**Hand-cranked pipe cutting carriage**

**Who needs it, and why**
- Pipeline, shipyard and plant-repair crews cut and bevel steel pipe where it lies, often outdoors and away from power.
- A cut by free hand needs long grinding before welding. They want a carriage that stands on the pipe and takes an oxy-acetylene torch round it.
- Crews own the machine and repair it themselves with ordinary hand tools.

**What it must do**
- Fit horizontal steel pipe of 114 to 600 mm outside diameter, with walls up to 40 mm.
- Make a full lap in one go, at 250 to 600 mm/min along the surface.
- Need no more than 1 N m at the crank.
- Cut square, and bevel up to 45° either way.
- Shift the torch at least 100 mm along the pipe without moving the carriage.
- Hold the torch and its hoses, 1 kg in all, anywhere round the pipe with hands off.
- Close the cut on itself within 1 mm on 300 mm pipe.

**Limits**
- 12 kg complete, so that one person can lift it onto the pipe.
- Work where 500 mm is free round the pipe.
- No electricity or compressed air.
- Sparks, spatter, scale, grit and rain.

**Gas**
- Oxygen up to 4 bar, acetylene up to 0.3 bar; gas parts sound at 7 bar.
- Supply unions 5/8-18 UNF, right-hand for oxygen and left-hand for fuel.
- Hoses to ISO 3821; materials that touch acetylene to ISO 9539.

**Business**
- 1,000 a year.
- A middle-priced product: cost matters, but a machine that fails on site costs the crew more.
- We make gas cutting equipment in small batches. Tooling has to pay back at this volume, and assembly is by hand.

**Design reasoning**

**What the pipe asks**

The hardest moment is when the carriage stands at the side of the pipe and its weight tries to run down. I take 10.5 kg, or 103 N, with its centre 110 mm above the wheel axles. Small pipe turns out to be the worst case, because the weight then stands far out compared with the pipe's radius.

**Holding on to every diameter**

A clamped ring track would guide well, but each pipe size needs its own. A 30 x 10 mm steel ring for 600 mm pipe weighs π x 0.62 m x 300 mm² x 7,850 kg/m³ = 4.6 kg, and the whole machine may weigh 12. A chain round the pipe serves every size. I choose detachable link chain of 29.3 mm pitch, because it parts by hand at any link. The 600 mm pipe takes about 72 links, and I supply 80.

Four 75 mm wheels stand on the pipe, 144 mm apart round it. On 114 mm pipe the base still clears the steel by 4 mm.

The chain can also be the road. If two wheels drove by friction on 114 mm pipe, they would have to push with 103 N x 171 / 57 = 309 N. The chain presses each wheel against the pipe with about 385 N, so the friction coefficient would have to be 0.40, on scale. Instead, a sprocket in the carriage walks along the still chain. The pull is then 285 N, and the chain's long wrap needs a coefficient of only 0.17.

**Turning it by hand**

The sprocket has nine teeth and a pitch radius of 42.8 mm, so it needs 285 N x 0.0428 m = 12.2 N m. I design for 14. A spur train would leave it all to a brake to stop the carriage running down, so I use a single-start worm of module 2 on a 42-tooth wheel. One crank turn moves the torch 5.8 to 6.2 mm, depending on the pipe, and the wanted speeds need 40 to 104 rpm. A two-start worm would halve the turns, but its 9.5° lead angle could run back in fresh grease.

With a friction coefficient of 0.1 the worm is about 43 % efficient: 14 / (42 x 0.43) = 0.8 N m at the crank. The worm's thrust of 14 / 0.042 = 333 N on a bush collar adds 333 x 0.1 x 0.007 = 0.2, and the side load of about 140 N on the 10 mm shaft adds 140 x 0.1 x 0.005 = 0.07, which makes 1.1. At 0.15 the sum is 1.4. Two cranks of 58 mm radius, one on each side, let the operator change hands as the carriage goes round. The worm is hardened steel and the wheel phosphor bronze, so the wheel is the part that wears, and three screws release it. The sprocket runs on two 6201 bearings, the wheels on shielded 6001 bearings.

**Keeping the chain tight**

The gear housing slides on two 16 mm chromed columns in bronze sleeves 61 mm long. A wing nut on an M16 screw squeezes a spring on the top plate, and so lifts the housing until the chain is tight. A bare screw would lose its tension as the chain beds in or the pipe runs out of round. The spring has 54 N/mm and is squeezed 18.5 mm, which gives 1,000 N; a millimetre of lift changes that by only 5 %. The 30 mm of travel takes up one link and leaves slack to hook it.

The top plate is 8 mm S355. Taken as a beam on the columns, it carries 1,000 N x 108 / 4 = 27 N m on the 17 mm of width left beside the screw hole, which is 149 MPa.

**Placing the torch**

A 16 mm rack bar slides 120 mm through a guide cast into the base. The torch slides 80 mm in its holder by a second rack. Both use the same pinion, bush and knob. A spring in each knob presses the pinion on its bush with 160 N. At a friction coefficient of 0.1 that holds 160 x 0.1 x (4.5 + 5.25) / 6 = 26 N at the rack, against the torch's 10 N. No lock has to be remembered.

For bevels the holder turns in a clamped eye. One high eye suits square cuts, but on most pipe the torch cannot be fed down far enough for 45°. One low eye alone brings the holder too near small pipe for a square cut. The holder base therefore has two eyes, 52 mm apart, and beyond about 25 to 30° the operator moves the holder to the lower one. Stops stand at 50°, so that their tolerances never cut into the 45°.

**Gas ways**

Three needle valves on a brass manifold control fuel, heating oxygen and cutting oxygen. They sit at the end away from the cut. The heating and fuel needles carry a 3° taper in a 3 mm seat, which opens π x 3 x 0.75 x tan 3° = 0.37 mm² a turn, fine enough to set a flame. Three short hoses, 565 to 600 mm long, run to the torch. Fuel unions are left-hand with notched nuts. A black cutting hose would be easy to tell from the heating hose, but ISO 3821 asks for blue on oxygen. So every oxygen hose is blue and every fuel hose red, and a white band at each end marks the cutting hose.

All the brass that acetylene wets stays under 65 % copper, including the bent elbow tubes, for which I specify CW508L. The bought cutting tip is copper, which the standard allows for nozzles. Inside the torch, three 6 x 1 mm tubes are brazed between head and cap. At 7 bar their hoop stress is 0.7 x 2 / 1 = 1.4 MPa, so the seams matter more than the walls. The outer barrel carries no gas and goes on only after the leak test.

**Making a thousand a year**

Base and gear housing are gravity die castings in A356 with 2° of draft. I chose a simple steel die because the shapes would waste much metal if milled from solid; its payback is not worked out yet. After the first cut, each casting is located on machined faces, which holds the wheel-axle holes to 0.1 mm in position. That matters because axles out of line make the cut spiral. Cranks, holder base and torch holder are investment castings. Valve bodies are forged, plates laser cut, and most other pieces turned from bar. Bearings, chain, tip, wing nut, seals and fasteners are bought.

**Assembly and repair**

Wheels and rack bar go into the base first, then the columns. The housing is built up with worm, sprocket and cranks, then lowered over the columns and closed by the top plate. The manifold is bolted on next, then come spring and wing nut. Holders, torch and hoses follow, with a leak test and a dry lap. A crew can change wheels, bearings, worm wheel, needles, seals and tip with hand tools and a drift. The brazed torch inside is replaced whole.

**Check against the brief**

- Pipe 114 to 600 mm: met, with 4 mm under the base at one end and eight spare links at the other.
- Walls to 40 mm: to be tested. A size 2 tip is fitted, and thick walls may need a larger one: at 45° the cut through 40 mm is 40 / cos 45° = 57 mm deep. The tip and its oxygen flow must be chosen for that before release.
- Full lap at 250 to 600 mm/min: the ratio is met, at 40 to 104 rpm. Evenness is to be tested, because nine teeth make the speed ripple by 1 - cos 20° = 6 %.
- Crank effort of 1 N m: missed by calculation, at 1.1 with good grease and 1.4 at a friction coefficient of 0.15. To be tested. Needle bearings, sealed from grit, must replace the worm's bushes and collars, and a worm of 20 mm pitch diameter the 24 mm one. That leaves 14 / (42 x 0.38) = 0.88 N m at 0.15 but less hold, and the brake and the stronger spring named below may together add 0.1 at most.
- Bevel of 45° either way: met with the bar run out and the change of eye. Missed with the bar fully in, where the torch's hoses come against the gear housing when its top leans inward. A longer rack bar, with longer hoses to the torch, must keep them clear; its length and stiffness have to be worked out.
- 100 mm along the pipe: met, 120 mm.
- Holding 1 kg: the feed drag is ample by calculation. The worm and its bush collar hold only while the friction coefficient stays above about 0.05, and with needle bearings and the slimmer worm above 0.09, so fresh grease and vibration are to be tested. A no-back brake must lock the worm when the cranks are let go. It has to sit between the worm and its shaft, because both cranks are pinned to that shaft; its size and drag have to be worked out.
- Closing within 1 mm: not shown. I estimate 0.2 mm a lap on 300 mm pipe from the places of the axle holes, to be tested. But the 0.1 mm zone on two of the 25 mm bores also lets them lean, and the other two, from which they are measured, have no limit on their direction yet. If all four lean by 0.1 mm alike, that steers the cut by π x 300 x 0.1 / 25 = 3.8 mm. The base needs a closer tolerance on the holes' direction.
- 12 kg: to be tested on the scales; I estimate 10.5 kg with hoses and all 80 links, to which the brake, the bracket, the stronger spring and the longer bar will add.
- 500 mm of room: the lift screw reaches 381 mm above the pipe, and the hose loop about 420. Met for the frame; the hoses are to be tried.
- Gas connections and wetted materials: met as specified. Hoses: met as specified, blue for oxygen and red for fuel. Soundness at 7 bar: to be tested on every torch and manifold.
- No electricity or compressed air: met.
- Sparks, grit and rain: to be tested.
- Cost and payback of the tooling: not costed; quotes for parts and dies are needed first.

Some weak spots remain. Greasy 114 mm pipe may let the chain slip. A stronger tension spring must make it grip at a coefficient of 0.1; its force, the top plate's stress, the chain's strength and the added crank effort have to be worked out. The worm runs open, so it must be cleaned and greased. The elbows stand unguarded, and I estimate that they bend at a hose pull of about 105 N. A bracket on the top plate must keep pulls and knocks off them; its grip on the three hoses, its strength and its room beside the handwheels and the wing nut have to be worked out, and it adds weight.

For the buyer: the model below does not have these changes yet. Please hold its release until the stronger spring, the brake, the needle bearings, the slimmer worm, the longer rack bar with its longer hoses, the bracket and the closer tolerance on the axle holes are in, and the tip for 40 mm walls is chosen.

design.py (build123d, millimetres) builds the pieces and their assembly, and ends with product, the parts list, where each made piece names the folder of its shop programs. Its other words: bodies: what moves as one, the first standing still; joins: how the copies of a body hold; joints: a tree, each at 0 in the pose drawn; stops: copies that meet at the end of a range; couples: gears, screws, belts and cables; springs: their two ends; cables: drawn only; order: each copy with the way it comes from, and how far; show: about six seconds of the product at work; stands: false if it is held, hung or bolted down; mounted: what a wall, door or bench holds; yearly: how many are made in a year; spec: the ratings, loads, sizes and flows of such a product; tools: tool points with their payload; tolerances: datums, sizes and fits that matter, by piece. Part 1 of 4:

FILE: design.py
"""Hand-cranked chain pipe flame cutter, standing on a 16 inch pipe.

Carriage frame: origin midway between the four wheels, X along the pipe toward the torch,
Y along the travel toward the rack bar, Z away from the pipe.
"""
import functools
import math

from build123d import *


# ---------------------------------------------------------------- shop standards
DRAFT, POCKET_DRAFT = 2, 3
BLEND, DIE_BLEND = 1, 1.5  # inside corners of investment and die castings
PITCHES = {3: 0.5, 4: 0.7, 5: 0.8, 6: 1, 8: 1.25, 10: 1.5, 12: 1.75, 16: 2}
CLEAR = {3: 3.4, 5: 5.5, 6: 6.6, 8: 9, 10: 11, 16: 17}
RUN = 0.05  # a running or sliding fit, taken off the shaft
PRESS = 0.05  # a press fit, added to the shaft
BRAZE = 0.1  # play of a silver-brazed spigot
EDGE = 0.5  # lead-in chamfer
RELIEF = 2  # width of the groove behind a thread
SLIT = 1.5  # width of a clamp's saw cut
BORE_ZONE, DOWEL_ZONE = 0.1, 0.15  # true position of the bores that carry wheels and gears, and of their dowel holes

# ---------------------------------------------------------------- pipe and pose
PIPE_D, PIPE_WALL, PIPE_FROM, PIPE_TO = 406.4, 12.7, -557, 188
PIPE_HEIGHT = 212.7
LEAN = 38
CRANK_ANGLE = 40

# ---------------------------------------------------------------- base and wheels
WHEEL_Y, WHEEL_D, WHEEL_W, WHEEL_RIM, WHEEL_HUB_D, WHEEL_HUB_W = 72, 75, 13, 4, 40, 3
WHEEL_X = 94  # the hub's inner face
WHEEL_BEARING, WHEEL_LIP_D = (12, 28, 8), 21  # bearing 6001
CLIP_AT, CLIP_GROOVE_D, CLIP_GROOVE_W, CLIP_T = 2.1, 29.4, 1.3, 1.2  # DIN 472, 28 mm
SLEEVE_D, SLEEVE_L, SLEEVE_FLANGE = 16, 4.4, (22, 2)  # the flange spreads the axle's pull on the casting
AXLE_D, AXLE_HEAD_D, AXLE_HEAD_H, AXLE_NECK, AXLE_SHANK, AXLE_L, AXLE_THREAD = 12, 22, 6, 2, 34, 51, 10
AXLE_WASHER = (10.5, 20, 2)
AXLE_SEAT_D = AXLE_D - 0.02  # a slip fit: the inner rings stand still
WHEEL_SEAT_D = WHEEL_BEARING[1] - 0.02  # N7: the outer ring turns under the load
DRIVER_SLOT = (1.6, 2)  # in the wheel axles, the grip pins and the locking pin
BASE_H, BEAM_Y, BEAM_X, BASE_ROUND = 25, 22, 52, 2.5
LEG_IN, LEG_OUT, LEG_KNEE, LEG_KNEE_R, LEG_SLOPE, LEG_END, LEG_DROP, LEG_HEEL = 68, 93, 57, 20, 64, 85, 17, 62
LEG_STOCK, LEG_CUTTER, LEG_FLAT = 2, 12, 62  # the legs' faces are milled; the inner one is flat from LEG_FLAT on
LEG_MIDDLE = (LEG_IN + LEG_OUT) / 2
BEAM_POCKET, SIDE_POCKET, SIDE_POCKET_X, POCKET_TOP = (74, 29), (15, 92), 78.5, 18  # lightening from below
COLUMN_X, COLUMN_D, COLUMN_BOSS_D, COLUMN_BOSS_Z, COLUMN_FOOT = 54, 16, 26, 27, 14
COLUMN_SCREW, COLUMN_SCREW_SEAT, COLUMN_SCREW_BORE, COLUMN_TAP = 8, 9, 15, 18  # from below
COLUMN_STUD, COLUMN_STUD_L, COLUMN_STUD_THREAD, COLUMN_WASHER = 12, 23, 16, (13, 24, 2.5)

# ---------------------------------------------------------------- cross feed
BAR_Y, BAR_Z, BAR_D, BAR_FROM, BAR_TO = 32, 40, 16, -72, 164
FEED_IN, FEED_OUT = 30, 90
GUIDE_FROM, GUIDE_TO, GUIDE_R, GUIDE_ROUND, GUIDE_BLEND = 20, 92, 14, 2, 3
GUIDE_LUG, GUIDE_LUG_X, GUIDE_LUG_TOP, GUIDE_SCREW_Y = (11, 8, 5), 80, 48, 12.5  # the lug reaches past its screw along X and Y, and has a round corner
GUIDE_SLIT_TO, GUIDE_SCREW, GUIDE_TAP, GUIDE_SPOT_D = 26.5, 6, 22, 12
KEY_X, KEY_VEE, KEY_DEPTH = 34, 60, 5  # the locking pin's cone runs in the bar's vee keyway
KEY_THREAD, KEY_TIP_D, KEY_SEAT, KEY_SEAT_D, KEY_OUT = 8, 2, 15, 16, 7  # it is screwed in until the bar has no roll, and locked by a nut
PINION_X = 63
RACK_MODULE, PINION_TEETH, PINION_SHIFT, PINION_W, RACK_BACKLASH = 1, 12, 0.3, 12, 0.12
PINION_JOURNAL, PINION_FOOT, PINION_SQUARE, PINION_THREAD = 8, 6, 5.5, 5
PINION_BOSS_D, PINION_BOSS_H, PINION_BORE, PINION_FLOAT = 22, 15, 15, 0.2
BUSH_THREAD, BUSH_PITCH, BUSH_THREAD_L, BUSH_NOSE_D, BUSH_AF, BUSH_HEAD = 16, 1, 7, 14, 19, 4
BUSH_THRUST = (10, 0.5)  # its face for the pinion
DRAG_D, DRAG_WIRE, DRAG_COILS, DRAG_L, DRAG_FREE = 12.5, 2, 3.5, 15, 19  # ends closed and ground
DRAG_WASHER = (8.1, 12, 1)  # hardened and greased, at each end of the spring
KNOB_D, KNOB_RIM, KNOB_L, KNOB_NECK, KNOB_ROOT, KNOB_SQUARE_L, KNOB_GAP = 40, 11, 34, 15, 17, 8, 1
KNOB_FLUTES, KNOB_FLUTE_D, KNOB_FLUTE_DEPTH = 6, 10, 1.8
KNOB_RECESS = (21, 33, 5)  # round the neck, inside the rim
PINION_R = RACK_MODULE * (PINION_TEETH / 2 + PINION_SHIFT)  # from the rack's pitch line
PINION_Y = BAR_Y + BAR_D / 2 - RACK_MODULE + PINION_R
PINION_FLOOR = PINION_BOSS_H + PINION_W / 2 + PINION_FLOAT
PINION_SEAT_L = PINION_FLOOR + PINION_FOOT + 1.5
PINION_FOOT_AT = (PINION_W + PINION_FOOT) / 2
KNOB_AT = PINION_BOSS_H + BUSH_HEAD + KNOB_GAP
DRAG_AT = PINION_BOSS_H + BUSH_HEAD + DRAG_WASHER[2]
KNOB_POCKET = (DRAG_D + 0.5, DRAG_AT + DRAG_L + DRAG_WASHER[2] - KNOB_AT)  # for the spring and its washers

# ---------------------------------------------------------------- top plate and tensioner
PLATE_Z, PLATE_T, PLATE_W, PLATE_END, PLATE_CORNER = 200, 8, 34, -108, 3
LIFT_D = 16
LIFT_SPIGOT_D, LIFT_SPIGOT_L, LIFT_PIN, LIFT_PIN_AT = 12, 16, (4, 24), 8
LIFT_L, LIFT_THREAD_L, LIFT_CLIP_AT, LIFT_CLIP = 151, 95, 145, (12, 1.3)  # from the housing's top; DIN 6799, 12
LIFT_UP, LIFT_DOWN = 19, 11  # together they take up one link and the slack to hook it
STOP_PIN = (4, 20)  # inside the spring, it ends the housing's drop
SPRING_D, SPRING_WIRE, SPRING_COILS, SPRING_L = 32, 5, 6, 47  # ends closed and ground
SPRING_SEAT_D, SEAT_T = 36, 3
SEAT_BORE, SEAT_SPIGOT = LIFT_D + 0.3, (SPRING_D - 2 * SPRING_WIRE - 0.5, 4)  # the screw centres each seat, and its spigot the spring
SPRING_FREE = 65.5  # 54 N/mm and 1000 N as set, which makes the chain grip the pipe
WING_NUT = dict(thread=16, span=73, high=37.5, boss=29, nose=23, deep=17, wing=6.4)  # thread and seat are greased: about 2.5 N m sets the spring

# ---------------------------------------------------------------- gear housing, about the sprocket's axis
SPROCKET_Z = 96.6  # here the chain is tight
HOUSING_TOP, HOUSING_BOSS_Z, HOUSING_Y, HOUSING_PAD_Y, HOUSING_STOCK = 84.4, 22, 14, 16, 1.5
WINDOW_X, WINDOW_TOP, WINDOW_R, CHEEK_X, WORM_ROOM = 35, 63, 8, 44, 15
ARCH_PAD_TO, ARCH_PAD_BOTTOM, ARCH_PAD_H = 46, 39, 1
CHEEK_RIB_X, CHEEK_RIB_Z, CHEEK_RIB_H = 42, (6, 32), 1.5
GUIDE_SLEEVE_D, GUIDE_SLEEVE_BORE = 20, 16.1  # bronze, round each column
WORM_X, WORM_MODULE, WORM_PITCH_D, WORM_TEETH, WORM_BACKLASH = -20, 2, 24, 42, 0.2
WORM_L, WORM_HUB_D, WORM_HUB_L, WORM_PIN_AT = 28.8, 18, 7.5, 10.6
WORM_Z = (WORM_PITCH_D + WORM_MODULE * WORM_TEETH) / 2
WORM_LEAD = math.pi * WORM_MODULE
WORM_HELIX = math.degrees(math.atan(WORM_MODULE / WORM_PITCH_D))  # under 5 degrees: it locks itself; the mesh runs open, in grease
FACE_FROM, FACE_TO, FACE_BOTTOM, FACE_T, FACE_ROUND = -52, -9.5, 43.5, 8, 3
FACE_SCREWS = [(-22, 76.5), (-39.5, 52)]
FACE_DOWELS = [(-13.5, 79), (-39.5, 65)]
FACE_SCREW, FACE_TAP, PIN = 5, 10, (3, 16)
SHAFT_D, SHAFT_END = 10, 137
WORM_BUSH_D, WORM_BUSH_BORE, WORM_BUSH_FLANGE = 14, 10.1, (18, 1.5)  # the bore closes as the bush is pressed in
CRANK_R, CRANK_HUB, CRANK_END, CRANK_WEB, CRANK_WEB_W = 58, (18, 14), (13, 11), 6, (16, 10)
GRIP_L, GRIP_D, GRIP_NECK, GRIP_NECK_L, GRIP_END = 56, 17, 11, 9, 13
GRIP_COLLAR, GRIP_FLARE_R = 13, 16  # the neck flares to a collar at the crank
GRIP_BORE, GRIP_RECESS, GRIP_PIN_THREAD, GRIP_PIN_THREAD_L, GRIP_PIN_HEAD = 8, (10.5, 6), 6, 10, (10, 4)
SPROCKET_TEETH, SPROCKET_D, SPROCKET_W, SPROCKET_L = 9, 93, 12, 61
SPROCKET_SPIGOT_D, SPROCKET_FLANGE_D, SPROCKET_HUB_D, SPROCKET_BORE = 40, 64, 50, 26
SPROCKET_SEAT_R, SPROCKET_FLANK, SPROCKET_RELIEF = 5, 32, 5  # the gap takes a link's hook and, RELIEF degrees on, its cross bar
SPROCKET_BLEND = 1.5  # beside the teeth, against cracks in the quench
SPROCKET_BEARING = (12, 32, 10)  # bearing 6201
SPROCKET_SEAT_D = SPROCKET_BEARING[1] - 0.02  # N7: the outer rings turn under the load
SPROCKET_PILOT_D = SPROCKET_SPIGOT_D - RUN
GEAR_W, GEAR_PCD, GEAR_SCREW, GEAR_TAP = 13, 52, 5, 9
THROAT_DEPTH = 0.5  # of the hollow in the wheel's teeth; the worm bears on 7 mm of it, with 300 MPa at 14 N m
GEAR_SEAT = WORM_X + GEAR_W / 2
AXLE_FLAT_W, AXLE_FLAT_DEPTH, AXLE_SET_SCREW = 6, 1, 4
SPROCKET_AXLE_HEAD = (20, 1.2)

# ---------------------------------------------------------------- detachable link chain No. 32
CHAIN_X, CHAIN_PITCH, CHAIN_LINKS, CHAIN_W, CHAIN_SIDE, CHAIN_PIN, CHAIN_HOOK, CHAIN_BAR_AT = 5.7, 29.3, 52, 23, 4, 5, 9.5, 5.6
SPROCKET_R = CHAIN_PITCH / 2 / math.sin(math.pi / SPROCKET_TEETH)
CHAIN_R = PIPE_D / 2 + CHAIN_HOOK / 2 + 0.02

# ---------------------------------------------------------------- holders and torch
TORCH_X, TORCH_Y, TORCH_Z = 182, -7, -22  # the tip
EYE_D, EYE_W, EYE_BORE, EYE_RISE, ARM_SECTION, ARM_RIB = 26, 24, 16, 52, (17, 7), (15, 5)
EYE_LUG, EYE_SCREW_AT, CLAMP_SCREW = (16, 20), 13.5, 5  # the lug's width and its thickness across the slit; the screw stands at the eye's rim, and may take 5 N m
SOCKET_D, SOCKET_L, SOCKET_SCREW, SOCKET_SAW, SOCKET_SLIT_L = 24, 58, (-47, -13), 50, 16
SOCKET_NECK, ARCH_RIB = (18, 22), (36, 17, 5)  # the taper from the lower eye, and the span, height and thickness of the rib over it
HOLDER_D, HOLDER_H, HOLDER_WEB, HOLDER_BOSS_D, HOLDER_LUG_AT, HOLDER_BOX_END = 42, 28, 21, 24, 26, 17
HOLDER_EAR = (13, 12)  # its screw only takes up the torch's play
HOLDER_LIP = (24, 7)  # along the slit: its reach from the axis, and its width
COLLAR_D, COLLAR_T, COLLAR_BORE, COLLAR_TICK, COLLAR_TICK_DEPTH = 34, 4, 18, 5, 0.25
BEVEL, BEVEL_SCREW, BEVEL_BOSS, BEVEL_SLOT_W = 45, (5, 8), (10, 14), 5.5  # a screw in a slot of the pivot keeps it in its eye and ends its swing
BEVEL_SWING = BEVEL + 5  # the stop lies past the scale's end, so that a long screw or a low boss still allows the full bevel
INDEX_L, NICK_DEPTH = 4, 0.8  # the scale is read at a line on the upper eye, or at a nick in the lower
HOLDER_Z = BAR_Z + EYE_RISE
COLLAR_AT = BAR_Y - EYE_W / 2 - COLLAR_T - TORCH_Y  # from the torch's axis
TORCH_D, BARREL_FROM, BARREL_TO = 32, 45, 144  # heights from the tip
BARREL_BORE, BARREL_FLAT = 27, 15.3
TORCH_DOWN, TORCH_UP = 16, 64
TORCH_STOP_ANGLE, TORCH_STOP_SCREW, TORCH_STOP_BOSS = 140, (4, 8), (9, 22.8)  # a screw in the barrel's closed keyway keeps the torch in its holder
TORCH_STOP_STOCK = 0.6  # its boss is milled with the bore, so that the screw's end stays off the keyway's floor
BARREL_KEYWAY_W, BARREL_KEYWAY_FLOOR, VENT_D, VENTS = 5, 14.3, 2.5, (85, 129)  # a leak inside the barrel comes out at the vents
RACK_W, RACK_H, RACK_SCREWS, RACK_SCREW, RACK_SCREW_SEAT, RACK_SCREW_BORE = 9, 7, (70, 139), 3, 1.6, 6
TORCH_PINION_Y = BARREL_FLAT + RACK_H - RACK_MODULE + PINION_R
HEAD_FROM, HEAD_TO, HEAD_THREAD, HEAD_PITCH, HEAD_TAP, HEAD_RECESS = 33, 80, 20, 1, 10, 13
HEAD_D = BARREL_BORE - 0.1  # head and cap's spigot; the barrel must slide over the head after brazing
HEAD_AF, HEAD_FLAT_L = 24, BARREL_FROM - HEAD_FROM  # an open 24 mm spanner, 10.6 thick, lies on the flats clear of the tip nut
SEAT_D, SEAT_TOP_D, SEAT_L = 15, 8, 13  # three-seat tip, 30 degree cone
TIP_D, TIP_END_D, TIP_TAPER, TIP_FLANGE = 14, 7, 20, (17.5, 3)
TIP_NUT_AF, TIP_NUT_H, TIP_NUT_FROM = 22, 6, HEAD_FROM - 7
GAS_R, GAS_TUBE, GAS_SOCKET, GAS_HOLE, CUTTING_HOLE = 9, (6, 1), 5, 3, 4
PLUG, PLUG_SEAT = (4, 1.5), 1.9  # shuts a cross hole
SEAT_FROM = HEAD_FROM + HEAD_RECESS + 1
GAS_WAYS = {"fuel": (-30, SEAT_FROM + 3.5), "heating": (210, SEAT_FROM + 9), "cutting": (90, SEAT_FROM + 16.5)}  # angle, height of the cross hole
CAP_D, CAP_H, CAP_SPIGOT = 36, 10, 10
NIPPLE_R, NIPPLE_L = 12, {"fuel": 13, "heating": 18, "cutting": 29}  # an open 14 mm spanner swings 45 degrees or more on each nut
NIPPLE_SPIGOT, NIPPLE_SOCKET = (8, 5), 8  # the room under the spigot leads in to the tube's way

# ---------------------------------------------------------------- unions: thread, pitch, thread length, seat, bore, nose, neck, nut flats, nut length, hose bore, hose, ferrule length
# They take welding hose ISO 3821, 6 x 12 and 8 x 15. Every fuel union is left-hand and has a notched nut, as in EN 560.
SMALL = dict(thread=12, pitch=1, length=9, seat=9, bore=4, nose=10.8, neck=9, af=14, nut=12, barb=6, hose=12, ferrule=19)  # M12 x 1
INLET = dict(thread=15.875, pitch=25.4 / 18, length=11, seat=12, bore=6, nose=13.5, neck=10.5, af=19, nut=16, barb=8, hose=15, ferrule=22)  # 5/8-18 UNF
NOSE_TO, NECK_TO, NUT_WALL, FERRULE_WALL = 3, 7, 2, 0.8  # from the nipple's end face
FERRULE_PLAY, CRIMP, CRIMP_END = 0.5, 0.9, 4  # the bore over the hose as turned, under it as crimped, and the plain ends
LOCK_W = 1.6  # the barb's groove for the ferrule
ELBOW_RISE, ELBOW_R, ELBOW_BEND, ELBOW_RUN, BARB_COLLAR = 26, 15, 65, 12, 7
ELBOW_TUBE = (7, 1.5)  # soft after brazing, its root bears 4.2 N m, a pull of 68 N on the hose, and bends without cracking at 105 N

# ---------------------------------------------------------------- manifold and valves
MANIFOLD_X, MANIFOLD_H, MANIFOLD_BOLT = -92, 20, 10
MANIFOLD_DOWEL_X = -11.5
MANIFOLD_OUTLINE, MANIFOLD_ROUND = [(-27, -21), (-4, -21), (22, 5), (22, 21), (-27, 21)], 5
GALLERY_Y, GALLERY_Z, STUB_L, STUB_SPIGOT = 12, 10, 17, (11, 6)
VALVES = {"heating": (13, GALLERY_Y, 90), "cutting": (-14, GALLERY_Y, 180), "fuel": (-14, -GALLERY_Y, 315)}  # foot, and the way that the wheel points
VALVE_BALL, VALVE_LEG_D, VALVE_LEG_L, VALVE_OFFSET, VALVE_SPIGOT, VALVE_OUT, VALVE_BOSS_D, VALVE_BOSS_L = 19, 14, 24, 6, (11, 5), 21, 14, 23
VALVE_FOOT_D, VALVE_FOOT_AT = 16, 12  # the leg steps out below the ball
VALVE_SEAT_X, VALVE_SEAT_D, VALVE_SEAT_TO, VALVE_CHAMBER, VALVE_CHAMBER_TO = -2.5, 3, -5, 6, 9  # seat and chamber are reamed in line
VALVE_LEAD_IN = 15  # degrees a side: the cone that leads the O-ring from the thread's core into the chamber
VALVE_THREAD, VALVE_PITCH, VALVE_TAP = 8, 0.75, 10.3
# Every needle shuts with a blunt cone, which does not wedge. Ahead of it the heating and fuel needles have a slender taper in the seat, which opens 0.37 mm2 a turn:
# the flame takes 100 degrees of oxygen (0.2 mm2) and two turns of fuel, and a tenth more oxygen is 20 degrees. The cutting oxygen's bare cone opens quickly.
NEEDLE_CONE, CUTTING_L = 30, 1.2  # degrees a side, and the length that enters the seat
METERING_TAPER, METERING_L, METERING_PLAY = 3, 2, 0.02  # likewise, and its root's play in the reamed seat
NEEDLE_TRAVEL, NEEDLE_OPEN = 3, {"heating": 0.2, "cutting": 1.5, "fuel": 1.5}  # lifts, wide open and while it cuts
NEEDLE_STEM, HANDWHEEL_SQUARE, NEEDLE_THREAD = 6, 4.5, 4
NEEDLE_SQUARE, NEEDLE_NOSE, NEEDLE_COLLAR_AT = HANDWHEEL_SQUARE - RUN, 4, 2.2
NEEDLE_GROOVE, NEEDLE_GROOVE_AT, NEEDLE_RELIEF = (3.6, 2), 3.4, 1.1  # for an O-ring 3.5 x 1.5, which passes inside the thread
# The gland nut presses a PTFE packing on a brass ring: it is the stem's second seal, and its drag keeps the setting.
GLAND_RING, PACKING_L, GLAND_CHAMBER = (10.8, 1.5), 2.5, 3  # the packing as pressed, and the nut's plain bore round it
HANDWHEEL_D, HANDWHEEL_L, HANDWHEEL_FLUTES, HANDWHEEL_FLUTE = 24, 9, 8, (6, 1.2)
HANDWHEEL_CUP, HANDWHEEL_GAP = (18, 3), 1.5  # the wheel reaches over the gland nut, and clears it when the seat has bedded in
ELBOW_TURN = {"heating": -55, "cutting": -45, "fuel": -39}

AXLE_HEIGHT = math.sqrt((PIPE_D / 2 + WHEEL_D / 2) ** 2 - WHEEL_Y**2)  # of the wheels' axles over the pipe's axis
BOTTOM, TOP = (Align.CENTER, Align.CENTER, Align.MIN), (Align.CENTER, Align.CENTER, Align.MAX)


# ================================================================ features
def half_section(*corners):
    """Half of a turned piece about Z, from corners (diameter, z); a third number chamfers that corner."""
    with BuildSketch(Plane.XZ) as half:
        Polygon(*[(c[0] / 2, c[1]) for c in corners], align=None)
        for c in corners:
            if len(c) > 2:
                chamfer(half.vertices().sort_by_distance((c[0] / 2, c[1], 0))[0], c[2])
    return half.sketch


def point(d):
    """Length of a 118 degree drill's point."""
    return d / 2 / math.tan(math.radians(59))


def core(d, pitch=None):
    """The tap drill."""
    return round(d - (pitch or PITCHES[d]) + 0.001, 1)


def relief(d, thread_end, shoulder):
    """Corners of the groove between a thread and its shoulder."""
    floor = round(d - 1.4 * PITCHES[d], 1)
    return [(d, thread_end), (floor, thread_end), (floor, shoulder)]


class Drilled(BasePartObject):
    """A hole from z = 0 down, with its drill's point or a flat floor, and a lead-in at its mouth."""

    def __init__(self, d, depth, flat=False, lead=0.0):
        mouth = [(d + 2 * lead, 0), (d, -lead)] if lead else [(d, 0)]
        outline = [(0, 0), *mouth, (d, -depth), (0, -depth - (0 if flat else point(d)))]
        face = Face(Wire.make_polygon([(a / 2, 0, z) for a, z in outline]))
        super().__init__(Solid.revolve(face, 360, Axis.Z), mode=Mode.SUBTRACT)


def tapped(d, depth):
    """A blind tapped hole, drilled three pitches deeper than its thread."""
    Drilled(d, depth, flat=True)
    Drilled(core(d), depth + 3 * PITCHES[d])


def on(origin, normal, x_dir=None):
    return Locations(Plane(origin=origin, x_dir=x_dir, z_dir=normal))


def polar(r, angle, z=0.0):
    return Vector(r * math.cos(math.radians(angle)), r * math.sin(math.radians(angle)), z)


def hexagon(af):
    with BuildSketch() as flats:
        RegularPolygon(af / 2, 6, major_radius=False)
    return flats.sketch


def corners(af):
    return af / math.cos(math.radians(30))


def gear_outline(module, teeth, shift, backlash):
    """Involute teeth of 20 degrees, with a tooth on +X."""
    angle = math.radians(20)
    r = module * teeth / 2
    base, tip, root = r * math.cos(angle), r + module * (1 + shift), r - module * (1.25 - shift)
    half = (module * (math.pi / 2 + 2 * shift * math.tan(angle)) - backlash) / (2 * r) + math.tan(angle) - angle
    start = max(base, root + 0.2 * module)
    radii = [start + (tip - start) * k / 4 for k in range(5)]
    flank = [(q, math.degrees(half - math.tan(a := math.acos(base / q)) + a)) for q in radii]
    foot = flank[0][1] + math.degrees(0.16 * module / root)
    with BuildSketch() as outline:
        with BuildLine():
            for k in range(teeth):
                mid, step = k * 360 / teeth, 360 / teeth
                Line(polar(root, mid - foot), polar(start, mid - flank[0][1]))
                Spline([polar(q, mid - a) for q, a in flank])
                ThreePointArc(polar(tip, mid - flank[-1][1]), polar(tip, mid), polar(tip, mid + flank[-1][1]))
                Spline([polar(q, mid + a) for q, a in flank[::-1]])
                Line(polar(start, mid + flank[0][1]), polar(root, mid + foot))
                ThreePointArc(polar(root, mid + foot), polar(root, mid + step / 2), polar(root, mid + step - foot))
        make_face()
    return outline.sketch


def rack_gaps(plane, places):
    """Tooth gaps on a plane whose X is the pitch line and whose Y points out of the teeth."""
    width = lambda height: (math.pi * RACK_MODULE / 2 + RACK_BACKLASH) / 2 + height * math.tan(math.radians(20))
    low, high = -1.25 * RACK_MODULE, 1.2 * RACK_MODULE
    with BuildSketch(plane) as gaps:
        with Locations(*[(x, 0) for x in places]):
            Polygon((-width(low), low), (width(low), low), (width(high), high), (-width(high), high), align=None)
    return gaps.sketch


def gap_places(pinion_at, back, ahead):
    """One gap faces the pinion; the others run back and ahead from it."""
    step = math.pi * RACK_MODULE
    return [pinion_at + k * step for k in range(-math.floor(back / step), math.floor(ahead / step) + 1)]


def pinion_seat():
    """Bore, journal and bush thread for a pinion, from the boss's face."""
    Drilled(BUSH_THREAD, BUSH_THREAD_L + 1.5 * BUSH_PITCH, flat=True)
    Drilled(PINION_BORE, PINION_FLOOR, flat=True)
    Drilled(PINION_JOURNAL, PINION_SEAT_L)


def above(edges, height):
    return [e for e in edges if e.bounding_box().max.Z > height]


def flutes(d, count, flute_d, depth):
    with BuildSketch() as scallops:
        with PolarLocations(d / 2 + flute_d / 2 - depth, count):
            Circle(flute_d / 2)
    return scallops.sketch


def tick(start, way, face=(0, 0, 1), depth=COLLAR_TICK_DEPTH):
    """The section of an engraved line."""
    with BuildSketch(Plane(start, Vector(face).cross(Vector(way)), way)) as vee:
        Rectangle(*[depth * math.sqrt(2)] * 2, rotation=45)
    return vee.sketch


def ring(outside, bore, length, lead=0.3):
    with BuildPart() as piece:
        revolve(half_section((bore, 0, lead), (outside, 0, lead), (outside, length, lead), (bore, length, lead)), Axis.Z)
    return piece.part


def coil(outside, wire, length):
    # a coil spring's envelope as fitted
    with BuildPart() as spring:
        Cylinder(outside / 2, length, align=BOTTOM)
        Hole(outside / 2 - wire)
    return spring.part


# ================================================================ base and wheels
@functools.cache
def base_casting():
    """Gravity die casting, parted on the plane of the axles."""
    inner, outer = LEG_IN - LEG_STOCK, LEG_OUT + LEG_STOCK
    half = [(outer, -LEG_END), (outer, LEG_END), (inner, LEG_END), (inner, LEG_KNEE), (BEAM_X, BEAM_Y)]
    half = [(x, -y) for x, y in half[:1:-1]] + half
    with BuildPart() as casting:
        with BuildSketch() as plan:
            Polygon(*half, *[(-x, -y) for x, y in half], align=None)
            fillet([v for v in plan.vertices() if abs(v.Y) < BEAM_Y + 1], 6)
            fillet([v for v in plan.vertices() if abs(v.Y) > LEG_END - 1], BASE_ROUND)
            fillet([v for v in plan.vertices() if abs(abs(v.Y) - LEG_KNEE) < 0.1], LEG_KNEE_R)
        extrude(plan.sketch, BASE_H + 1, taper=DRAFT)
        side = [(BEAM_Y + 4, 0), (LEG_HEEL, -LEG_DROP), (LEG_END + 1, -LEG_DROP), (LEG_END + 1, 0), (LEG_SLOPE, BASE_H)]
        with BuildSketch(Plane.YZ) as profile:
            Polygon(*side, *[(-y, z) for y, z in side[::-1]], align=None)
            fillet(profile.vertices().group_by(Axis.Y)[-1], 12)
        extrude(profile.sketch, 2 * outer, both=True, mode=Mode.INTERSECT)
        fillet([e for e in casting.edges() if e.bounding_box().min.Z > 0.5 and abs(e.center().X) < outer - 4 and e.bounding_box().size.Y + e.bounding_box().size.X > 1], BASE_ROUND)
        add(bar_guide())
        fillet(above(casting.edges(Select.NEW), 1), DIE_BLEND)
        with BuildPart():  # the legs below the parting
            extrude(plan.sketch, -LEG_DROP - 1, taper=DRAFT)
            extrude(profile.sketch, 2 * outer, both=True, mode=Mode.INTERSECT)
        with Locations((COLUMN_X, 0, BASE_H - 1), (-COLUMN_X, 0, BASE_H - 1)):
            Cone(COLUMN_BOSS_D / 2 + 0.4, COLUMN_BOSS_D / 2, COLUMN_BOSS_Z + 2 - BASE_H, align=BOTTOM)
        fillet(casting.edges(Select.NEW), DIE_BLEND)
        for x, y, size, top in ((0, 0, BEAM_POCKET, POCKET_TOP), (SIDE_POCKET_X, 0, SIDE_POCKET, POCKET_TOP), (-SIDE_POCKET_X, 0, SIDE_POCKET, POCKET_TOP),
                                (KEY_X + 1, BAR_Y, (KEY_SEAT_D + 8, KEY_SEAT_D + 6), KEY_SEAT - 1)):
            with Locations((x, y)):
                add(pocket(size, top), mode=Mode.SUBTRACT)
    return casting.part


def pocket(size, top):
    """Cored from below; size is taken at z = 0."""
    spread = 2 * LEG_DROP * math.tan(math.radians(POCKET_DRAFT))
    with BuildPart() as hollow:
        with BuildSketch(Plane.XY.offset(-LEG_DROP)):
            RectangleRounded(size[0] + spread, size[1] + spread, 7)
        extrude(amount=LEG_DROP + top, taper=POCKET_DRAFT)
        fillet(hollow.edges().group_by(Axis.Z)[-1], BASE_ROUND)
    return hollow.part


def bar_guide():
    """The rack bar's guide on the base, with its clamp lug and pinion boss blended in."""
    slope, top, (back, side, corner) = math.tan(math.radians(DRAFT)), BAR_Z + PINION_BOSS_H + 1, GUIDE_LUG
    foot, flank = GUIDE_R / math.cos(math.radians(DRAFT)) + BAR_Z * slope, polar(GUIDE_R, DRAFT)
    with BuildPart() as guide:
        with BuildSketch(Plane.YZ) as section:
            with BuildLine():
                Polyline((BAR_Y - flank.X, BAR_Z + flank.Y), (BAR_Y - foot, 0), (BAR_Y + foot, 0), (BAR_Y + flank.X, BAR_Z + flank.Y))
                ThreePointArc((BAR_Y + flank.X, BAR_Z + flank.Y), (BAR_Y, BAR_Z + GUIDE_R), (BAR_Y - flank.X, BAR_Z + flank.Y))
            make_face()
        extrude(section.sketch, GUIDE_TO + 12)
        with BuildPart() as ear:
            with BuildSketch(Plane.XY.offset(BASE_H - 6)):
                with Locations((GUIDE_LUG_X - back, GUIDE_SCREW_Y - side)):
                    RectangleRounded(2 * back + 10, 3 * side, corner, align=(Align.MIN, Align.MIN))
            extrude(amount=GUIDE_LUG_TOP - BASE_H + 7, taper=DRAFT)
            fillet(ear.edges().group_by(Axis.Z)[-1], GUIDE_ROUND)
        fillet(above(guide.edges(Select.NEW), BASE_H), GUIDE_BLEND)
        with BuildSketch() as plan:
            with Locations(((GUIDE_FROM + GUIDE_TO) / 2, BAR_Y)):
                Rectangle(GUIDE_TO - GUIDE_FROM, 5 * GUIDE_R)
        extrude(plan.sketch, top, taper=DRAFT, mode=Mode.INTERSECT)
        ends = guide.faces().filter_by(lambda face: abs(face.normal_at().X) > 0.9).sort_by(SortBy.AREA)[-2:]
        fillet(above(ends.edges(), BASE_H), GUIDE_ROUND)
        with Locations((PINION_X, PINION_Y)):
            Cone(PINION_BOSS_D / 2 + top * slope, PINION_BOSS_D / 2 - 5 * slope, top + 5, rotation=(0, 0, -90), align=BOTTOM)
        fillet(above(guide.edges(Select.NEW), 1), GUIDE_BLEND)
        split(bisect_by=Plane.XY.offset(top), keep=Keep.BOTTOM)
    return guide.part


def make_base():
    with BuildPart() as base:
        add(base_casting())
        for side in (-1, 1):
            with on((side * LEG_OUT, 0, 0), (side, 0, 0)):
                Box(400, 400, 10, align=BOTTOM, mode=Mode.SUBTRACT)  # outer face
            for end in (-1, 1):
                with BuildSketch(Plane.XY.offset(BASE_H + 0.5)):  # inner face, for the axle's nut
                    with Locations((side * (LEG_IN - LEG_CUTTER / 2), end * (LEG_FLAT + 20))):
                        SlotCenterToCenter(40, LEG_CUTTER, rotation=90)
                extrude(amount=-BASE_H - LEG_DROP - 2, mode=Mode.SUBTRACT)
                with on((side * LEG_OUT, end * WHEEL_Y, 0), (side, 0, 0)):
                    Drilled(AXLE_D, LEG_OUT - LEG_IN + 1, flat=True, lead=EDGE)
            with Locations((side * COLUMN_X, 0, COLUMN_BOSS_Z)):
                Cylinder(COLUMN_BOSS_D / 2 + 1, 2, align=BOTTOM, mode=Mode.SUBTRACT)
                Drilled(COLUMN_D, COLUMN_BOSS_Z - COLUMN_FOOT, flat=True, lead=EDGE)
            with on((side * COLUMN_X, 0, 0), (0, 0, -1)):
                Drilled(COLUMN_SCREW_BORE, COLUMN_SCREW_SEAT, flat=True)
                Drilled(CLEAR[COLUMN_SCREW], BASE_H, flat=True)
        with on((GUIDE_TO, BAR_Y, BAR_Z), (1, 0, 0)):
            Drilled(BAR_D, GUIDE_TO - GUIDE_FROM + 1, flat=True)
        with Locations((PINION_X, PINION_Y, BAR_Z + PINION_BOSS_H)):
            Cylinder(PINION_BOSS_D / 2 + GUIDE_BLEND, 2, align=BOTTOM, mode=Mode.SUBTRACT)
            pinion_seat()
        with Locations(((GUIDE_FROM + GUIDE_TO) / 2, GUIDE_SLIT_TO, BAR_Z)):
            Box(GUIDE_TO, GUIDE_SLIT_TO, SLIT, align=(Align.CENTER, Align.MAX, Align.CENTER), mode=Mode.SUBTRACT)
        with Locations((GUIDE_LUG_X, GUIDE_SCREW_Y, GUIDE_LUG_TOP)):
            Cylinder(GUIDE_SPOT_D / 2, 10, align=BOTTOM, mode=Mode.SUBTRACT)  # spot face
            Drilled(CLEAR[GUIDE_SCREW], GUIDE_LUG_TOP - BAR_Z, flat=True)
            tapped(GUIDE_SCREW, GUIDE_TAP)
        with on((KEY_X, BAR_Y, KEY_SEAT), (0, 0, -1)):
            Cylinder(KEY_SEAT_D / 2, 2, align=BOTTOM, mode=Mode.SUBTRACT)
            Drilled(KEY_THREAD, BAR_Z - KEY_SEAT, flat=True)
    return base.part


def make_wheel():
    outside, width = WHEEL_SEAT_D, WHEEL_BEARING[2]
    seat = CLIP_AT + CLIP_GROOVE_W + width
    with BuildPart() as wheel:
        revolve(half_section((outside, 0, EDGE), (WHEEL_HUB_D, 0, EDGE), (WHEEL_HUB_D, WHEEL_HUB_W), (WHEEL_D, WHEEL_W - WHEEL_RIM), (WHEEL_D, WHEEL_W, EDGE),
                             (WHEEL_LIP_D, WHEEL_W), (WHEEL_LIP_D, seat), (outside, seat)), Axis.Z)
        with Locations((0, 0, CLIP_AT)):
            Cylinder(CLIP_GROOVE_D / 2, CLIP_GROOVE_W, align=BOTTOM, mode=Mode.SUBTRACT)
    return wheel.part


def make_wheel_axle():
    """z = 0 bears on the bearing's inner ring."""
    top = AXLE_NECK + AXLE_HEAD_H
    with BuildPart() as axle:
        revolve(half_section((0, -AXLE_L), (AXLE_THREAD, -AXLE_L, 1), (AXLE_THREAD, -AXLE_SHANK), (AXLE_SEAT_D, -AXLE_SHANK, EDGE), (AXLE_SEAT_D, 0), (SLEEVE_D, 0),
                             (SLEEVE_D, AXLE_NECK), (AXLE_HEAD_D, AXLE_NECK), (AXLE_HEAD_D, top, 1), (0, top)), Axis.Z)
        with Locations((0, 0, -AXLE_L)):
            Box(2 * AXLE_THREAD, *DRIVER_SLOT, align=BOTTOM, mode=Mode.SUBTRACT)  # a driver holds the axle while its nut is tightened
    return axle.part


def make_shaft_sleeve():
    """z = 0 bears on the casting, the other end on a bearing's inner ring."""
    bore, (flange, thick) = AXLE_D + 0.2, SLEEVE_FLANGE
    with BuildPart() as sleeve:
        revolve(half_section((bore, 0, 0.3), (flange, 0, 0.3), (flange, thick, 0.3), (SLEEVE_D, thick), (SLEEVE_D, SLEEVE_L, 0.3), (bore, SLEEVE_L, 0.3)), Axis.Z)
    return sleeve.part


COLUMN_L = PLATE_Z - COLUMN_FOOT


def make_column():
    """z = 0 stands in the base."""
    with BuildPart() as column:
        revolve(half_section((0, 0), (COLUMN_D - RUN, 0, 1), (COLUMN_D - RUN, COLUMN_L, EDGE), (COLUMN_STUD, COLUMN_L), (COLUMN_STUD, COLUMN_L + COLUMN_STUD_L, 1.2),
                             (0, COLUMN_L + COLUMN_STUD_L)), Axis.Z)
        with on((0, 0, 0), (0, 0, -1)):
            tapped(COLUMN_SCREW, COLUMN_TAP)
    return column.part


TOP_PLATE_HOLES = [(COLUMN_X, COLUMN_STUD + 0.3), (-COLUMN_X, COLUMN_STUD + 0.3), (0, CLEAR[LIFT_D]), (MANIFOLD_X, CLEAR[MANIFOLD_BOLT])]


def top_plate_outline():
    with BuildSketch() as outline:
        with Locations((PLATE_END, 0)):
            Rectangle(COLUMN_X - PLATE_END, PLATE_W, align=(Align.MIN, Align.CENTER))
        with Locations((COLUMN_X, 0)):
            Circle(PLATE_W / 2)
        fillet(outline.vertices().group_by(Axis.X)[0], PLATE_CORNER)
    return outline.sketch


def make_top_plate():
    with BuildPart() as plate:
        extrude(top_plate_outline(), PLATE_T)
        for x, d in TOP_PLATE_HOLES + [(MANIFOLD_X + MANIFOLD_DOWEL_X, PIN[0])]:
            with Locations((x, 0)):
                Hole(d / 2)
    return plate.part


# ================================================================ gear housing and travel drive
def window_outline(stock=0.0):
    """The arch for sprocket, wheel and worm, in X and Z."""
    with BuildSketch() as arch:
        with Locations((0, WINDOW_TOP - stock)):
            RectangleRounded(2 * (WINDOW_X - stock), 200, WINDOW_R, align=(Align.CENTER, Align.MAX))
        with Locations((WORM_X, WORM_Z - 10)):
            SlotCenterToCenter(20, 2 * (WORM_ROOM - stock), rotation=90)
    return arch.sketch


@functools.cache
def housing_casting():
    """Gravity die casting, parted on y = 0; the origin lies on the sprocket's axis."""
    reach, top = COLUMN_X + HOUSING_Y + 1, HOUSING_TOP + HOUSING_STOCK
    half = [(CHEEK_X, -HOUSING_Y - 1), (CHEEK_X, HOUSING_BOSS_Z), (reach, HOUSING_BOSS_Z), (reach, top)]
    with BuildPart() as casting:
        with BuildSketch(Plane.XZ) as front:
            Polygon(*half, *[(-x, z) for x, z in half[::-1]], align=None)
            fillet([v for v in front.vertices() if abs(v.X) == CHEEK_X and v.Y > 0], 1.5)
            add(window_outline(HOUSING_STOCK), mode=Mode.SUBTRACT)
        for way in (-1, 1):
            extrude(front.sketch, HOUSING_PAD_Y + 1, dir=(0, way, 0), taper=DRAFT)
        add(housing_thickness(), mode=Mode.INTERSECT)
    return casting.part


def housing_thickness():
    """Round ends about the columns, round cheeks about the axle with their ribs, the pad round the arch, and the pads for the face plates."""
    with BuildPart() as body:
        with BuildSketch(Plane.XY):
            SlotCenterToCenter(2 * COLUMN_X, 2 * HOUSING_Y)
        extrude(amount=HOUSING_TOP + 12)
        Cylinder(HOUSING_Y, 2 * CHEEK_X + 2, rotation=(0, 90, 0))
        top = HOUSING_TOP + 8
        pads = [raised((-CHEEK_RIB_X, CHEEK_RIB_Z[0]), (CHEEK_RIB_X, CHEEK_RIB_Z[1]), CHEEK_RIB_H),
                raised((WORM_X, ARCH_PAD_BOTTOM), (ARCH_PAD_TO, top), ARCH_PAD_H),
                raised((FACE_FROM, FACE_BOTTOM), (FACE_TO, top), HOUSING_PAD_Y - HOUSING_Y + 1)]
        add(pads + [pad.mirror(Plane.XZ) for pad in pads])
    return body.part


def raised(low, high, proud):
    """A pad between two corners on the housing's face, with its blend and the skin under it."""
    wide, tall = high[0] - low[0], high[1] - low[1]
    face = Plane((low[0] + wide / 2, -HOUSING_Y, low[1] + tall / 2), (1, 0, 0), (0, -1, 0))
    with BuildPart() as pad:
        with Locations(face):
            Box(wide + 2 * DIE_BLEND, tall + 2 * DIE_BLEND, 2, align=TOP)
        with BuildSketch(face.offset(-1)):
            RectangleRounded(wide, tall, FACE_ROUND)
        extrude(amount=proud + 1, taper=5)
        fillet(pad.edges(Select.NEW), min(DIE_BLEND, 0.8 * proud))
    return pad.part


def make_gear_housing():
    with BuildPart() as housing:
        add(housing_casting())
        with Locations((0, 0, HOUSING_TOP)):
            Box(200, 100, 10, align=BOTTOM, mode=Mode.SUBTRACT)
            Drilled(LIFT_SPIGOT_D, LIFT_SPIGOT_L + 1, lead=EDGE)
            with Locations((COLUMN_X, 0), (-COLUMN_X, 0)):
                Drilled(GUIDE_SLEEVE_D, HOUSING_TOP - HOUSING_BOSS_Z + 1, flat=True, lead=EDGE)
        extrude(Plane.XZ * window_outline(), 30, both=True, mode=Mode.SUBTRACT)
        for way in (-1, 1):
            with on((0, way * HOUSING_PAD_Y, 0), (0, way, 0)):
                Box(300, 300, 10, align=BOTTOM, mode=Mode.SUBTRACT)
            for x, z in FACE_SCREWS:
                with on((x, way * HOUSING_PAD_Y, z), (0, way, 0)):
                    Drilled(FACE_SCREW, FACE_TAP, flat=True)
                    Drilled(core(FACE_SCREW), HOUSING_PAD_Y + 1)
            for x, z in FACE_DOWELS:
                with on((x, way * HOUSING_PAD_Y, z), (0, way, 0)):
                    Drilled(PIN[0], HOUSING_PAD_Y + 1)
        with Locations((0, 0, HOUSING_TOP - LIFT_PIN_AT)):
            Cylinder(LIFT_PIN[0] / 2, 40, rotation=(90, 0, 0), mode=Mode.SUBTRACT)
        Cylinder(AXLE_D / 2, 2 * CHEEK_X + 4, rotation=(0, 90, 0), mode=Mode.SUBTRACT)
        with on(((WINDOW_X + CHEEK_X) / 2, HOUSING_Y, 0), (0, 1, 0)):
            Drilled(AXLE_SET_SCREW, HOUSING_Y, flat=True)
    return housing.part


def make_column_sleeve():
    return ring(GUIDE_SLEEVE_D + PRESS, GUIDE_SLEEVE_BORE, HOUSING_TOP - HOUSING_BOSS_Z - 1, EDGE)


def face_plate_outline():
    with BuildSketch() as outline:
        with Locations((FACE_FROM, FACE_BOTTOM)):
            RectangleRounded(FACE_TO - FACE_FROM, HOUSING_TOP - 0.4 - FACE_BOTTOM, FACE_ROUND, align=(Align.MIN, Align.MIN))
    return outline.sketch


def make_face_plate():
    """Lies in X and the housing's Z; the same plate serves front and back."""
    with BuildPart() as plate:
        extrude(face_plate_outline(), FACE_T)
        with Locations((WORM_X, WORM_Z)):
            Hole(WORM_BUSH_D / 2)
        with Locations(*FACE_SCREWS):
            Hole(CLEAR[FACE_SCREW] / 2)
        with Locations(*FACE_DOWELS):
            Hole(PIN[0] / 2)
    return plate.part


def make_worm_bush():
    flange, thick = WORM_BUSH_FLANGE
    with BuildPart() as bush:
        revolve(half_section((WORM_BUSH_BORE, -thick, 0.3), (flange, -thick), (flange, 0), (WORM_BUSH_D + PRESS, 0), (WORM_BUSH_D + PRESS, FACE_T + 1, EDGE),
                             (WORM_BUSH_BORE, FACE_T + 1, 0.3)), Axis.Z)
    return bush.part


WORM_TIP_D, WORM_ROOT_D = WORM_PITCH_D + 2 * WORM_MODULE, WORM_PITCH_D - 2.5 * WORM_MODULE
WORM_GROOVE = WORM_LEAD / 2 + WORM_BACKLASH / 2 - 2.5 * WORM_MODULE * math.tan(math.radians(20))  # at the root


def worm_blank():
    end, shoulder = WORM_L / 2, WORM_L / 2 - WORM_HUB_L
    with BuildPart() as blank:
        revolve(half_section((SHAFT_D, -end, 0.3), (WORM_HUB_D, -end), (WORM_TIP_D, -end + 2.5), (WORM_TIP_D, shoulder - 1.5), (WORM_HUB_D, shoulder),
                             (WORM_HUB_D, end, EDGE), (SHAFT_D, end, 0.3)), Axis.Z)
    return blank.part


def make_worm():
    """Single start, right hand; the groove crosses +X at z = 0."""
    root, out = WORM_ROOT_D / 2, WORM_TIP_D / 2 + 0.5
    wide = WORM_GROOVE / 2 + (out - root) * math.tan(math.radians(20))
    section = Face(Wire.make_polygon([(root, 0, -WORM_GROOVE / 2), (out, 0, -wide), (out, 0, wide), (root, 0, WORM_GROOVE / 2)]))
    turn = Solid.sweep(section, Wire([Edge.make_helix(WORM_LEAD, WORM_LEAD, WORM_PITCH_D / 2)]), is_frenet=True)
    with BuildPart() as worm:
        add(worm_blank(), rotation=(0, 0, 45))
        for k in range(-3, 2):
            with Locations((0, 0, k * WORM_LEAD)):
                add(turn, mode=Mode.SUBTRACT)
        with on((0, 0, WORM_PIN_AT), polar(1, CRANK_ANGLE)):
            Cylinder(PIN[0] / 2, WORM_TIP_D, mode=Mode.SUBTRACT)
    return worm.part


CRANK_AT = SHAFT_END - CRANK_HUB[1] / 2


def make_worm_shaft():
    with BuildPart() as shaft:
        revolve(half_section((0, -SHAFT_END), (SHAFT_D - RUN, -SHAFT_END, 0.8), (SHAFT_D - RUN, SHAFT_END, 0.8), (0, SHAFT_END)), Axis.Z)
        with Locations((0, 0, -CRANK_AT), (0, 0, WORM_PIN_AT), (0, 0, CRANK_AT)):
            Cylinder(PIN[0] / 2, 2 * SHAFT_D, rotation=(90, 0, 0), mode=Mode.SUBTRACT)
    return shaft.part

@functools.cache
def crank_casting():
    """Investment casting; z = 0 is the middle of the web."""
    with BuildPart() as casting:
        with BuildSketch():
            Polygon((0, -CRANK_WEB_W[0] / 2), (CRANK_R, -CRANK_WEB_W[1] / 2), (CRANK_R, CRANK_WEB_W[1] / 2), (0, CRANK_WEB_W[0] / 2), align=None)
        extrude(amount=CRANK_WEB / 2, both=True)
        fillet([e for e in casting.edges() if e.length > CRANK_R / 2], 1.5)
        for x, (d, length) in ((0, CRANK_HUB), (CRANK_R, CRANK_END)):
            with Locations((x, 0)):
                add(boss(d, length))
            fillet(casting.edges(Select.NEW), BLEND)
    return casting.part


def boss(d, length, edge=1):
    with BuildPart() as barrel:
        Cylinder(d / 2, length)
        fillet(barrel.edges().filter_by(GeomType.CIRCLE), edge)
    return barrel.part


def make_crank():
    with BuildPart() as crank:
        add(crank_casting())
        with Locations((0, 0, CRANK_HUB[1] / 2)):
            Drilled(SHAFT_D, CRANK_HUB[1], flat=True, lead=EDGE)
        with Locations((CRANK_R, 0)):
            Hole(GRIP_PIN_THREAD / 2)
        Cylinder(PIN[0] / 2, 2 * CRANK_HUB[0], rotation=(90, 0, 0), mode=Mode.SUBTRACT)
    return crank.part


GRIP_COLLAR_L = GRIP_NECK_L - math.sqrt(GRIP_FLARE_R**2 - (GRIP_FLARE_R - (GRIP_COLLAR - GRIP_NECK) / 2) ** 2)


def make_grip():
    with BuildPart() as grip:
        with BuildSketch(Plane.XZ):
            with BuildLine():
                RadiusArc((GRIP_NECK / 2, GRIP_NECK_L), (GRIP_COLLAR / 2, GRIP_COLLAR_L), -GRIP_FLARE_R)
                Polyline((GRIP_COLLAR / 2, GRIP_COLLAR_L), (GRIP_COLLAR / 2, 0), (GRIP_BORE / 2, 0), (GRIP_BORE / 2, GRIP_L), (GRIP_END / 2, GRIP_L))
                ThreePointArc((GRIP_END / 2, GRIP_L), (GRIP_D / 2, 0.6 * GRIP_L), (GRIP_NECK / 2, GRIP_NECK_L))
            make_face()
        revolve(axis=Axis.Z)
        with Locations((0, 0, GRIP_L)):
            Drilled(*GRIP_RECESS, flat=True)
    return grip.part


GRIP_PIN_SHANK = GRIP_L - GRIP_RECESS[1] + 0.6


def make_grip_pin():
    (head, high), shank = GRIP_PIN_HEAD, GRIP_BORE - 0.2
    with BuildPart() as pin:
        revolve(half_section((0, -GRIP_PIN_THREAD_L), (GRIP_PIN_THREAD, -GRIP_PIN_THREAD_L, 0.6), *relief(GRIP_PIN_THREAD, -RELIEF, 0), (shank, 0),
                             (shank, GRIP_PIN_SHANK), (head, GRIP_PIN_SHANK),
                             (head, GRIP_PIN_SHANK + high, EDGE), (0, GRIP_PIN_SHANK + high)), Axis.Z)
        with Locations((0, 0, GRIP_PIN_SHANK + high)):
            Box(2 * head, *DRIVER_SLOT, align=TOP, mode=Mode.SUBTRACT)
    return pin.part


THROAT_R = WORM_PITCH_D / 2
THROAT_W = 2 * math.sqrt(THROAT_R**2 - (THROAT_R - THROAT_DEPTH) ** 2)
GEAR_D = WORM_MODULE * (WORM_TEETH + 2) + 2 * THROAT_DEPTH


def throat(offset):
    """How far the teeth stand out, that far from the middle of the wheel's face: they follow the worm round."""
    return min(THROAT_DEPTH, THROAT_R - math.sqrt(THROAT_R**2 - offset**2))


def worm_wheel_blank():
    with BuildPart() as blank:
        revolve(half_section((SPROCKET_SPIGOT_D, 0), (GEAR_D, 0), (GEAR_D, GEAR_W), (SPROCKET_SPIGOT_D, GEAR_W, EDGE)), Axis.Z)
        with Locations((0, 0, GEAR_W / 2)):
            Torus(GEAR_D / 2 - THROAT_DEPTH + THROAT_R, THROAT_R, mode=Mode.SUBTRACT)
    return blank.part


def make_worm_wheel():
    """Throated, so that it bears on the worm along a line."""
    # the flanks that a hob of the worm's size sinks in the throat are drawn as shifted involutes
    twist = math.degrees(math.tan(math.radians(WORM_HELIX)) / (WORM_MODULE * WORM_TEETH / 2))  # a mm of the face
    section = lambda z: Pos(0, 0, GEAR_W / 2 + z) * Rot(Z=twist * z) * gear_outline(WORM_MODULE, WORM_TEETH, throat(z) / WORM_MODULE, WORM_BACKLASH)
    sections = [section(z) for z in (-GEAR_W / 2, -THROAT_W / 2, 0, THROAT_W / 2, GEAR_W / 2)]
    with BuildPart() as wheel:
        for band in (sections[:2], sections[1:4], sections[3:]):
            loft(band)
        with Locations((0, 0, GEAR_W)):
            Drilled(SPROCKET_SPIGOT_D, GEAR_W, flat=True, lead=EDGE)
        with PolarLocations(GEAR_PCD / 2, 3):
            Hole(CLEAR[GEAR_SCREW] / 2)
    return wheel.part


def sprocket_blank():
    """About Z, which is the carriage's X."""
    end, outside, width = SPROCKET_L / 2, SPROCKET_SEAT_D, SPROCKET_BEARING[2]
    low, high = CHAIN_X - SPROCKET_W / 2, CHAIN_X + SPROCKET_W / 2
    with BuildPart() as blank:
        revolve(half_section((outside, -end, EDGE), (SPROCKET_PILOT_D, -end, 1), (SPROCKET_PILOT_D, GEAR_SEAT), (SPROCKET_FLANGE_D, GEAR_SEAT, EDGE),
                             (SPROCKET_FLANGE_D, low),
                             (SPROCKET_D, low, 1.5), (SPROCKET_D, high, 1.5), (SPROCKET_HUB_D, high), (SPROCKET_HUB_D, end, 1), (outside, end, EDGE),
                             (outside, end - width), (SPROCKET_BORE, end - width), (SPROCKET_BORE, width - end), (outside, width - end)), Axis.Z)
        rims = blank.edges().filter_by(GeomType.CIRCLE)
        fillet([e for e in rims for d, z in ((SPROCKET_FLANGE_D, low), (SPROCKET_HUB_D, high)) if abs(2 * e.radius - d) + abs(e.arc_center.Z - z) < 0.01],
               SPROCKET_BLEND)
    return blank.part


def sprocket_gap():
    """One tooth gap, on +X: it seats a hook, and has room beside it for the link's cross bar."""
    side = SPROCKET_R * math.radians(SPROCKET_RELIEF)
    flare = math.tan(math.radians(SPROCKET_FLANK))
    floor, out = SPROCKET_R - SPROCKET_SEAT_R, SPROCKET_D / 2 + 10
    narrow = SPROCKET_SEAT_R / math.cos(math.radians(SPROCKET_FLANK)) - SPROCKET_SEAT_R * flare
    wide = narrow + (out - floor) * flare
    with BuildSketch() as gap:
        Polygon((floor, -narrow), (out, -wide), (out, wide + side), (floor, narrow + side), align=None)
        fillet(gap.vertices().group_by(Axis.X)[0], SPROCKET_SEAT_R - 0.1)
    return gap.sketch


def make_sprocket():
    with BuildPart() as sprocket:
        add(sprocket_blank())
        with BuildSketch(Plane.XY.offset(CHAIN_X)):
            with PolarLocations(0, SPROCKET_TEETH, 180 / SPROCKET_TEETH):
                add(sprocket_gap())
        extrude(amount=SPROCKET_W / 2 + 1, both=True, mode=Mode.SUBTRACT)
        for k in range(3):
            with on(polar(GEAR_PCD / 2, 120 * k, GEAR_SEAT), (0, 0, -1)):
                tapped(GEAR_SCREW, GEAR_TAP)
    return sprocket.part


def make_bearing_spacer():
    return ring(SLEEVE_D, AXLE_D + 0.2, SPROCKET_L - 2 * SPROCKET_BEARING[2])


def make_sprocket_axle():
    head, top = SPROCKET_AXLE_HEAD[0], CHEEK_X + SPROCKET_AXLE_HEAD[1]
    with BuildPart() as axle:
        revolve(half_section((0, -CHEEK_X), (AXLE_SEAT_D, -CHEEK_X, 1), (AXLE_SEAT_D, CHEEK_X), (head, CHEEK_X), (head, top, 0.3), (0, top)), Axis.Z)
        with Locations((0, AXLE_D / 2 - AXLE_FLAT_DEPTH, (WINDOW_X + CHEEK_X) / 2)):
            Box(AXLE_D, AXLE_D, AXLE_FLAT_W, align=(Align.CENTER, Align.MIN, Align.CENTER), mode=Mode.SUBTRACT)  # for the set screw
    return axle.part


STOP_PIN_AT = PLATE_Z + PLATE_T + SEAT_T + SEAT_SPIGOT[1] + LIFT_DOWN + STOP_PIN[0] / 2 - SPROCKET_Z - HOUSING_TOP


def make_lift_screw():
    """z = 0 stands on the housing."""
    with BuildPart() as screw:
        revolve(half_section((0, -LIFT_SPIGOT_L), (LIFT_SPIGOT_D - RUN, -LIFT_SPIGOT_L, 1), (LIFT_SPIGOT_D - RUN, 0), (LIFT_D, 0), (LIFT_D, LIFT_L, 1.5),
                             (0, LIFT_L)), Axis.Z)
        with BuildSketch(Plane.XY.offset(LIFT_CLIP_AT)):
            Circle(LIFT_D)
            Circle(LIFT_CLIP[0] / 2, mode=Mode.SUBTRACT)
        extrude(amount=LIFT_CLIP[1] + 0.05, mode=Mode.SUBTRACT)
        for z, d in ((-LIFT_PIN_AT, LIFT_PIN[0]), (STOP_PIN_AT, STOP_PIN[0])):
            with Locations((0, 0, z)):
                Cylinder(d / 2, 2 * LIFT_D, rotation=(90, 0, 0), mode=Mode.SUBTRACT)
    return screw.part


def make_tension_spring():
    return coil(SPRING_D, SPRING_WIRE, SPRING_L)


def make_spring_seat():
    """z = 0 bears on the top plate or the wing nut; the lower seat's spigot also stops the cross pin."""
    spigot, top = SEAT_SPIGOT[0], SEAT_T + SEAT_SPIGOT[1]
    with BuildPart() as seat:
        revolve(half_section((SEAT_BORE, 0, 0.3), (SPRING_SEAT_D, 0, EDGE), (SPRING_SEAT_D, SEAT_T, EDGE), (spigot, SEAT_T), (spigot, top, 0.8),
                             (SEAT_BORE, top, 0.3)), Axis.Z)
    return seat.part


# ================================================================ cross feed and holders
BAR_GAPS = gap_places(PINION_X, FEED_OUT + 8, FEED_IN + 8)
BAR_KEYWAY = (KEY_X - FEED_OUT, KEY_X + FEED_IN)  # its ends stop the feed
KEY_FLARE = math.tan(math.radians(KEY_VEE / 2))


def make_rack_bar():
    """Along X, with its teeth toward +Y."""
    with BuildPart() as bar:
        with Locations(((BAR_FROM + BAR_TO) / 2, 0, 0)):
            Cylinder((BAR_D - RUN) / 2, BAR_TO - BAR_FROM, rotation=(0, 90, 0))
        chamfer(bar.edges().filter_by(GeomType.CIRCLE), 1)
        extrude(rack_gaps(Plane((0, BAR_D / 2 - RACK_MODULE, 0)), BAR_GAPS), BAR_D, both=True, mode=Mode.SUBTRACT)
        with BuildSketch(Plane.XY.offset(-BAR_D / 2)):
            with Locations((sum(BAR_KEYWAY) / 2, 0)):
                SlotCenterToCenter(BAR_KEYWAY[1] - BAR_KEYWAY[0], 2 * KEY_DEPTH * KEY_FLARE)
        extrude(amount=KEY_DEPTH - 0.05, taper=KEY_VEE / 2, mode=Mode.SUBTRACT)
    return bar.part


KEY_L = BAR_Z - BAR_D / 2 + KEY_DEPTH - KEY_TIP_D / 2 / KEY_FLARE + RUN / 2 - KEY_SEAT  # as set, it lifts the bar through its play in the guide
KEY_CONE = (KEY_THREAD - KEY_TIP_D) / 2 / KEY_FLARE
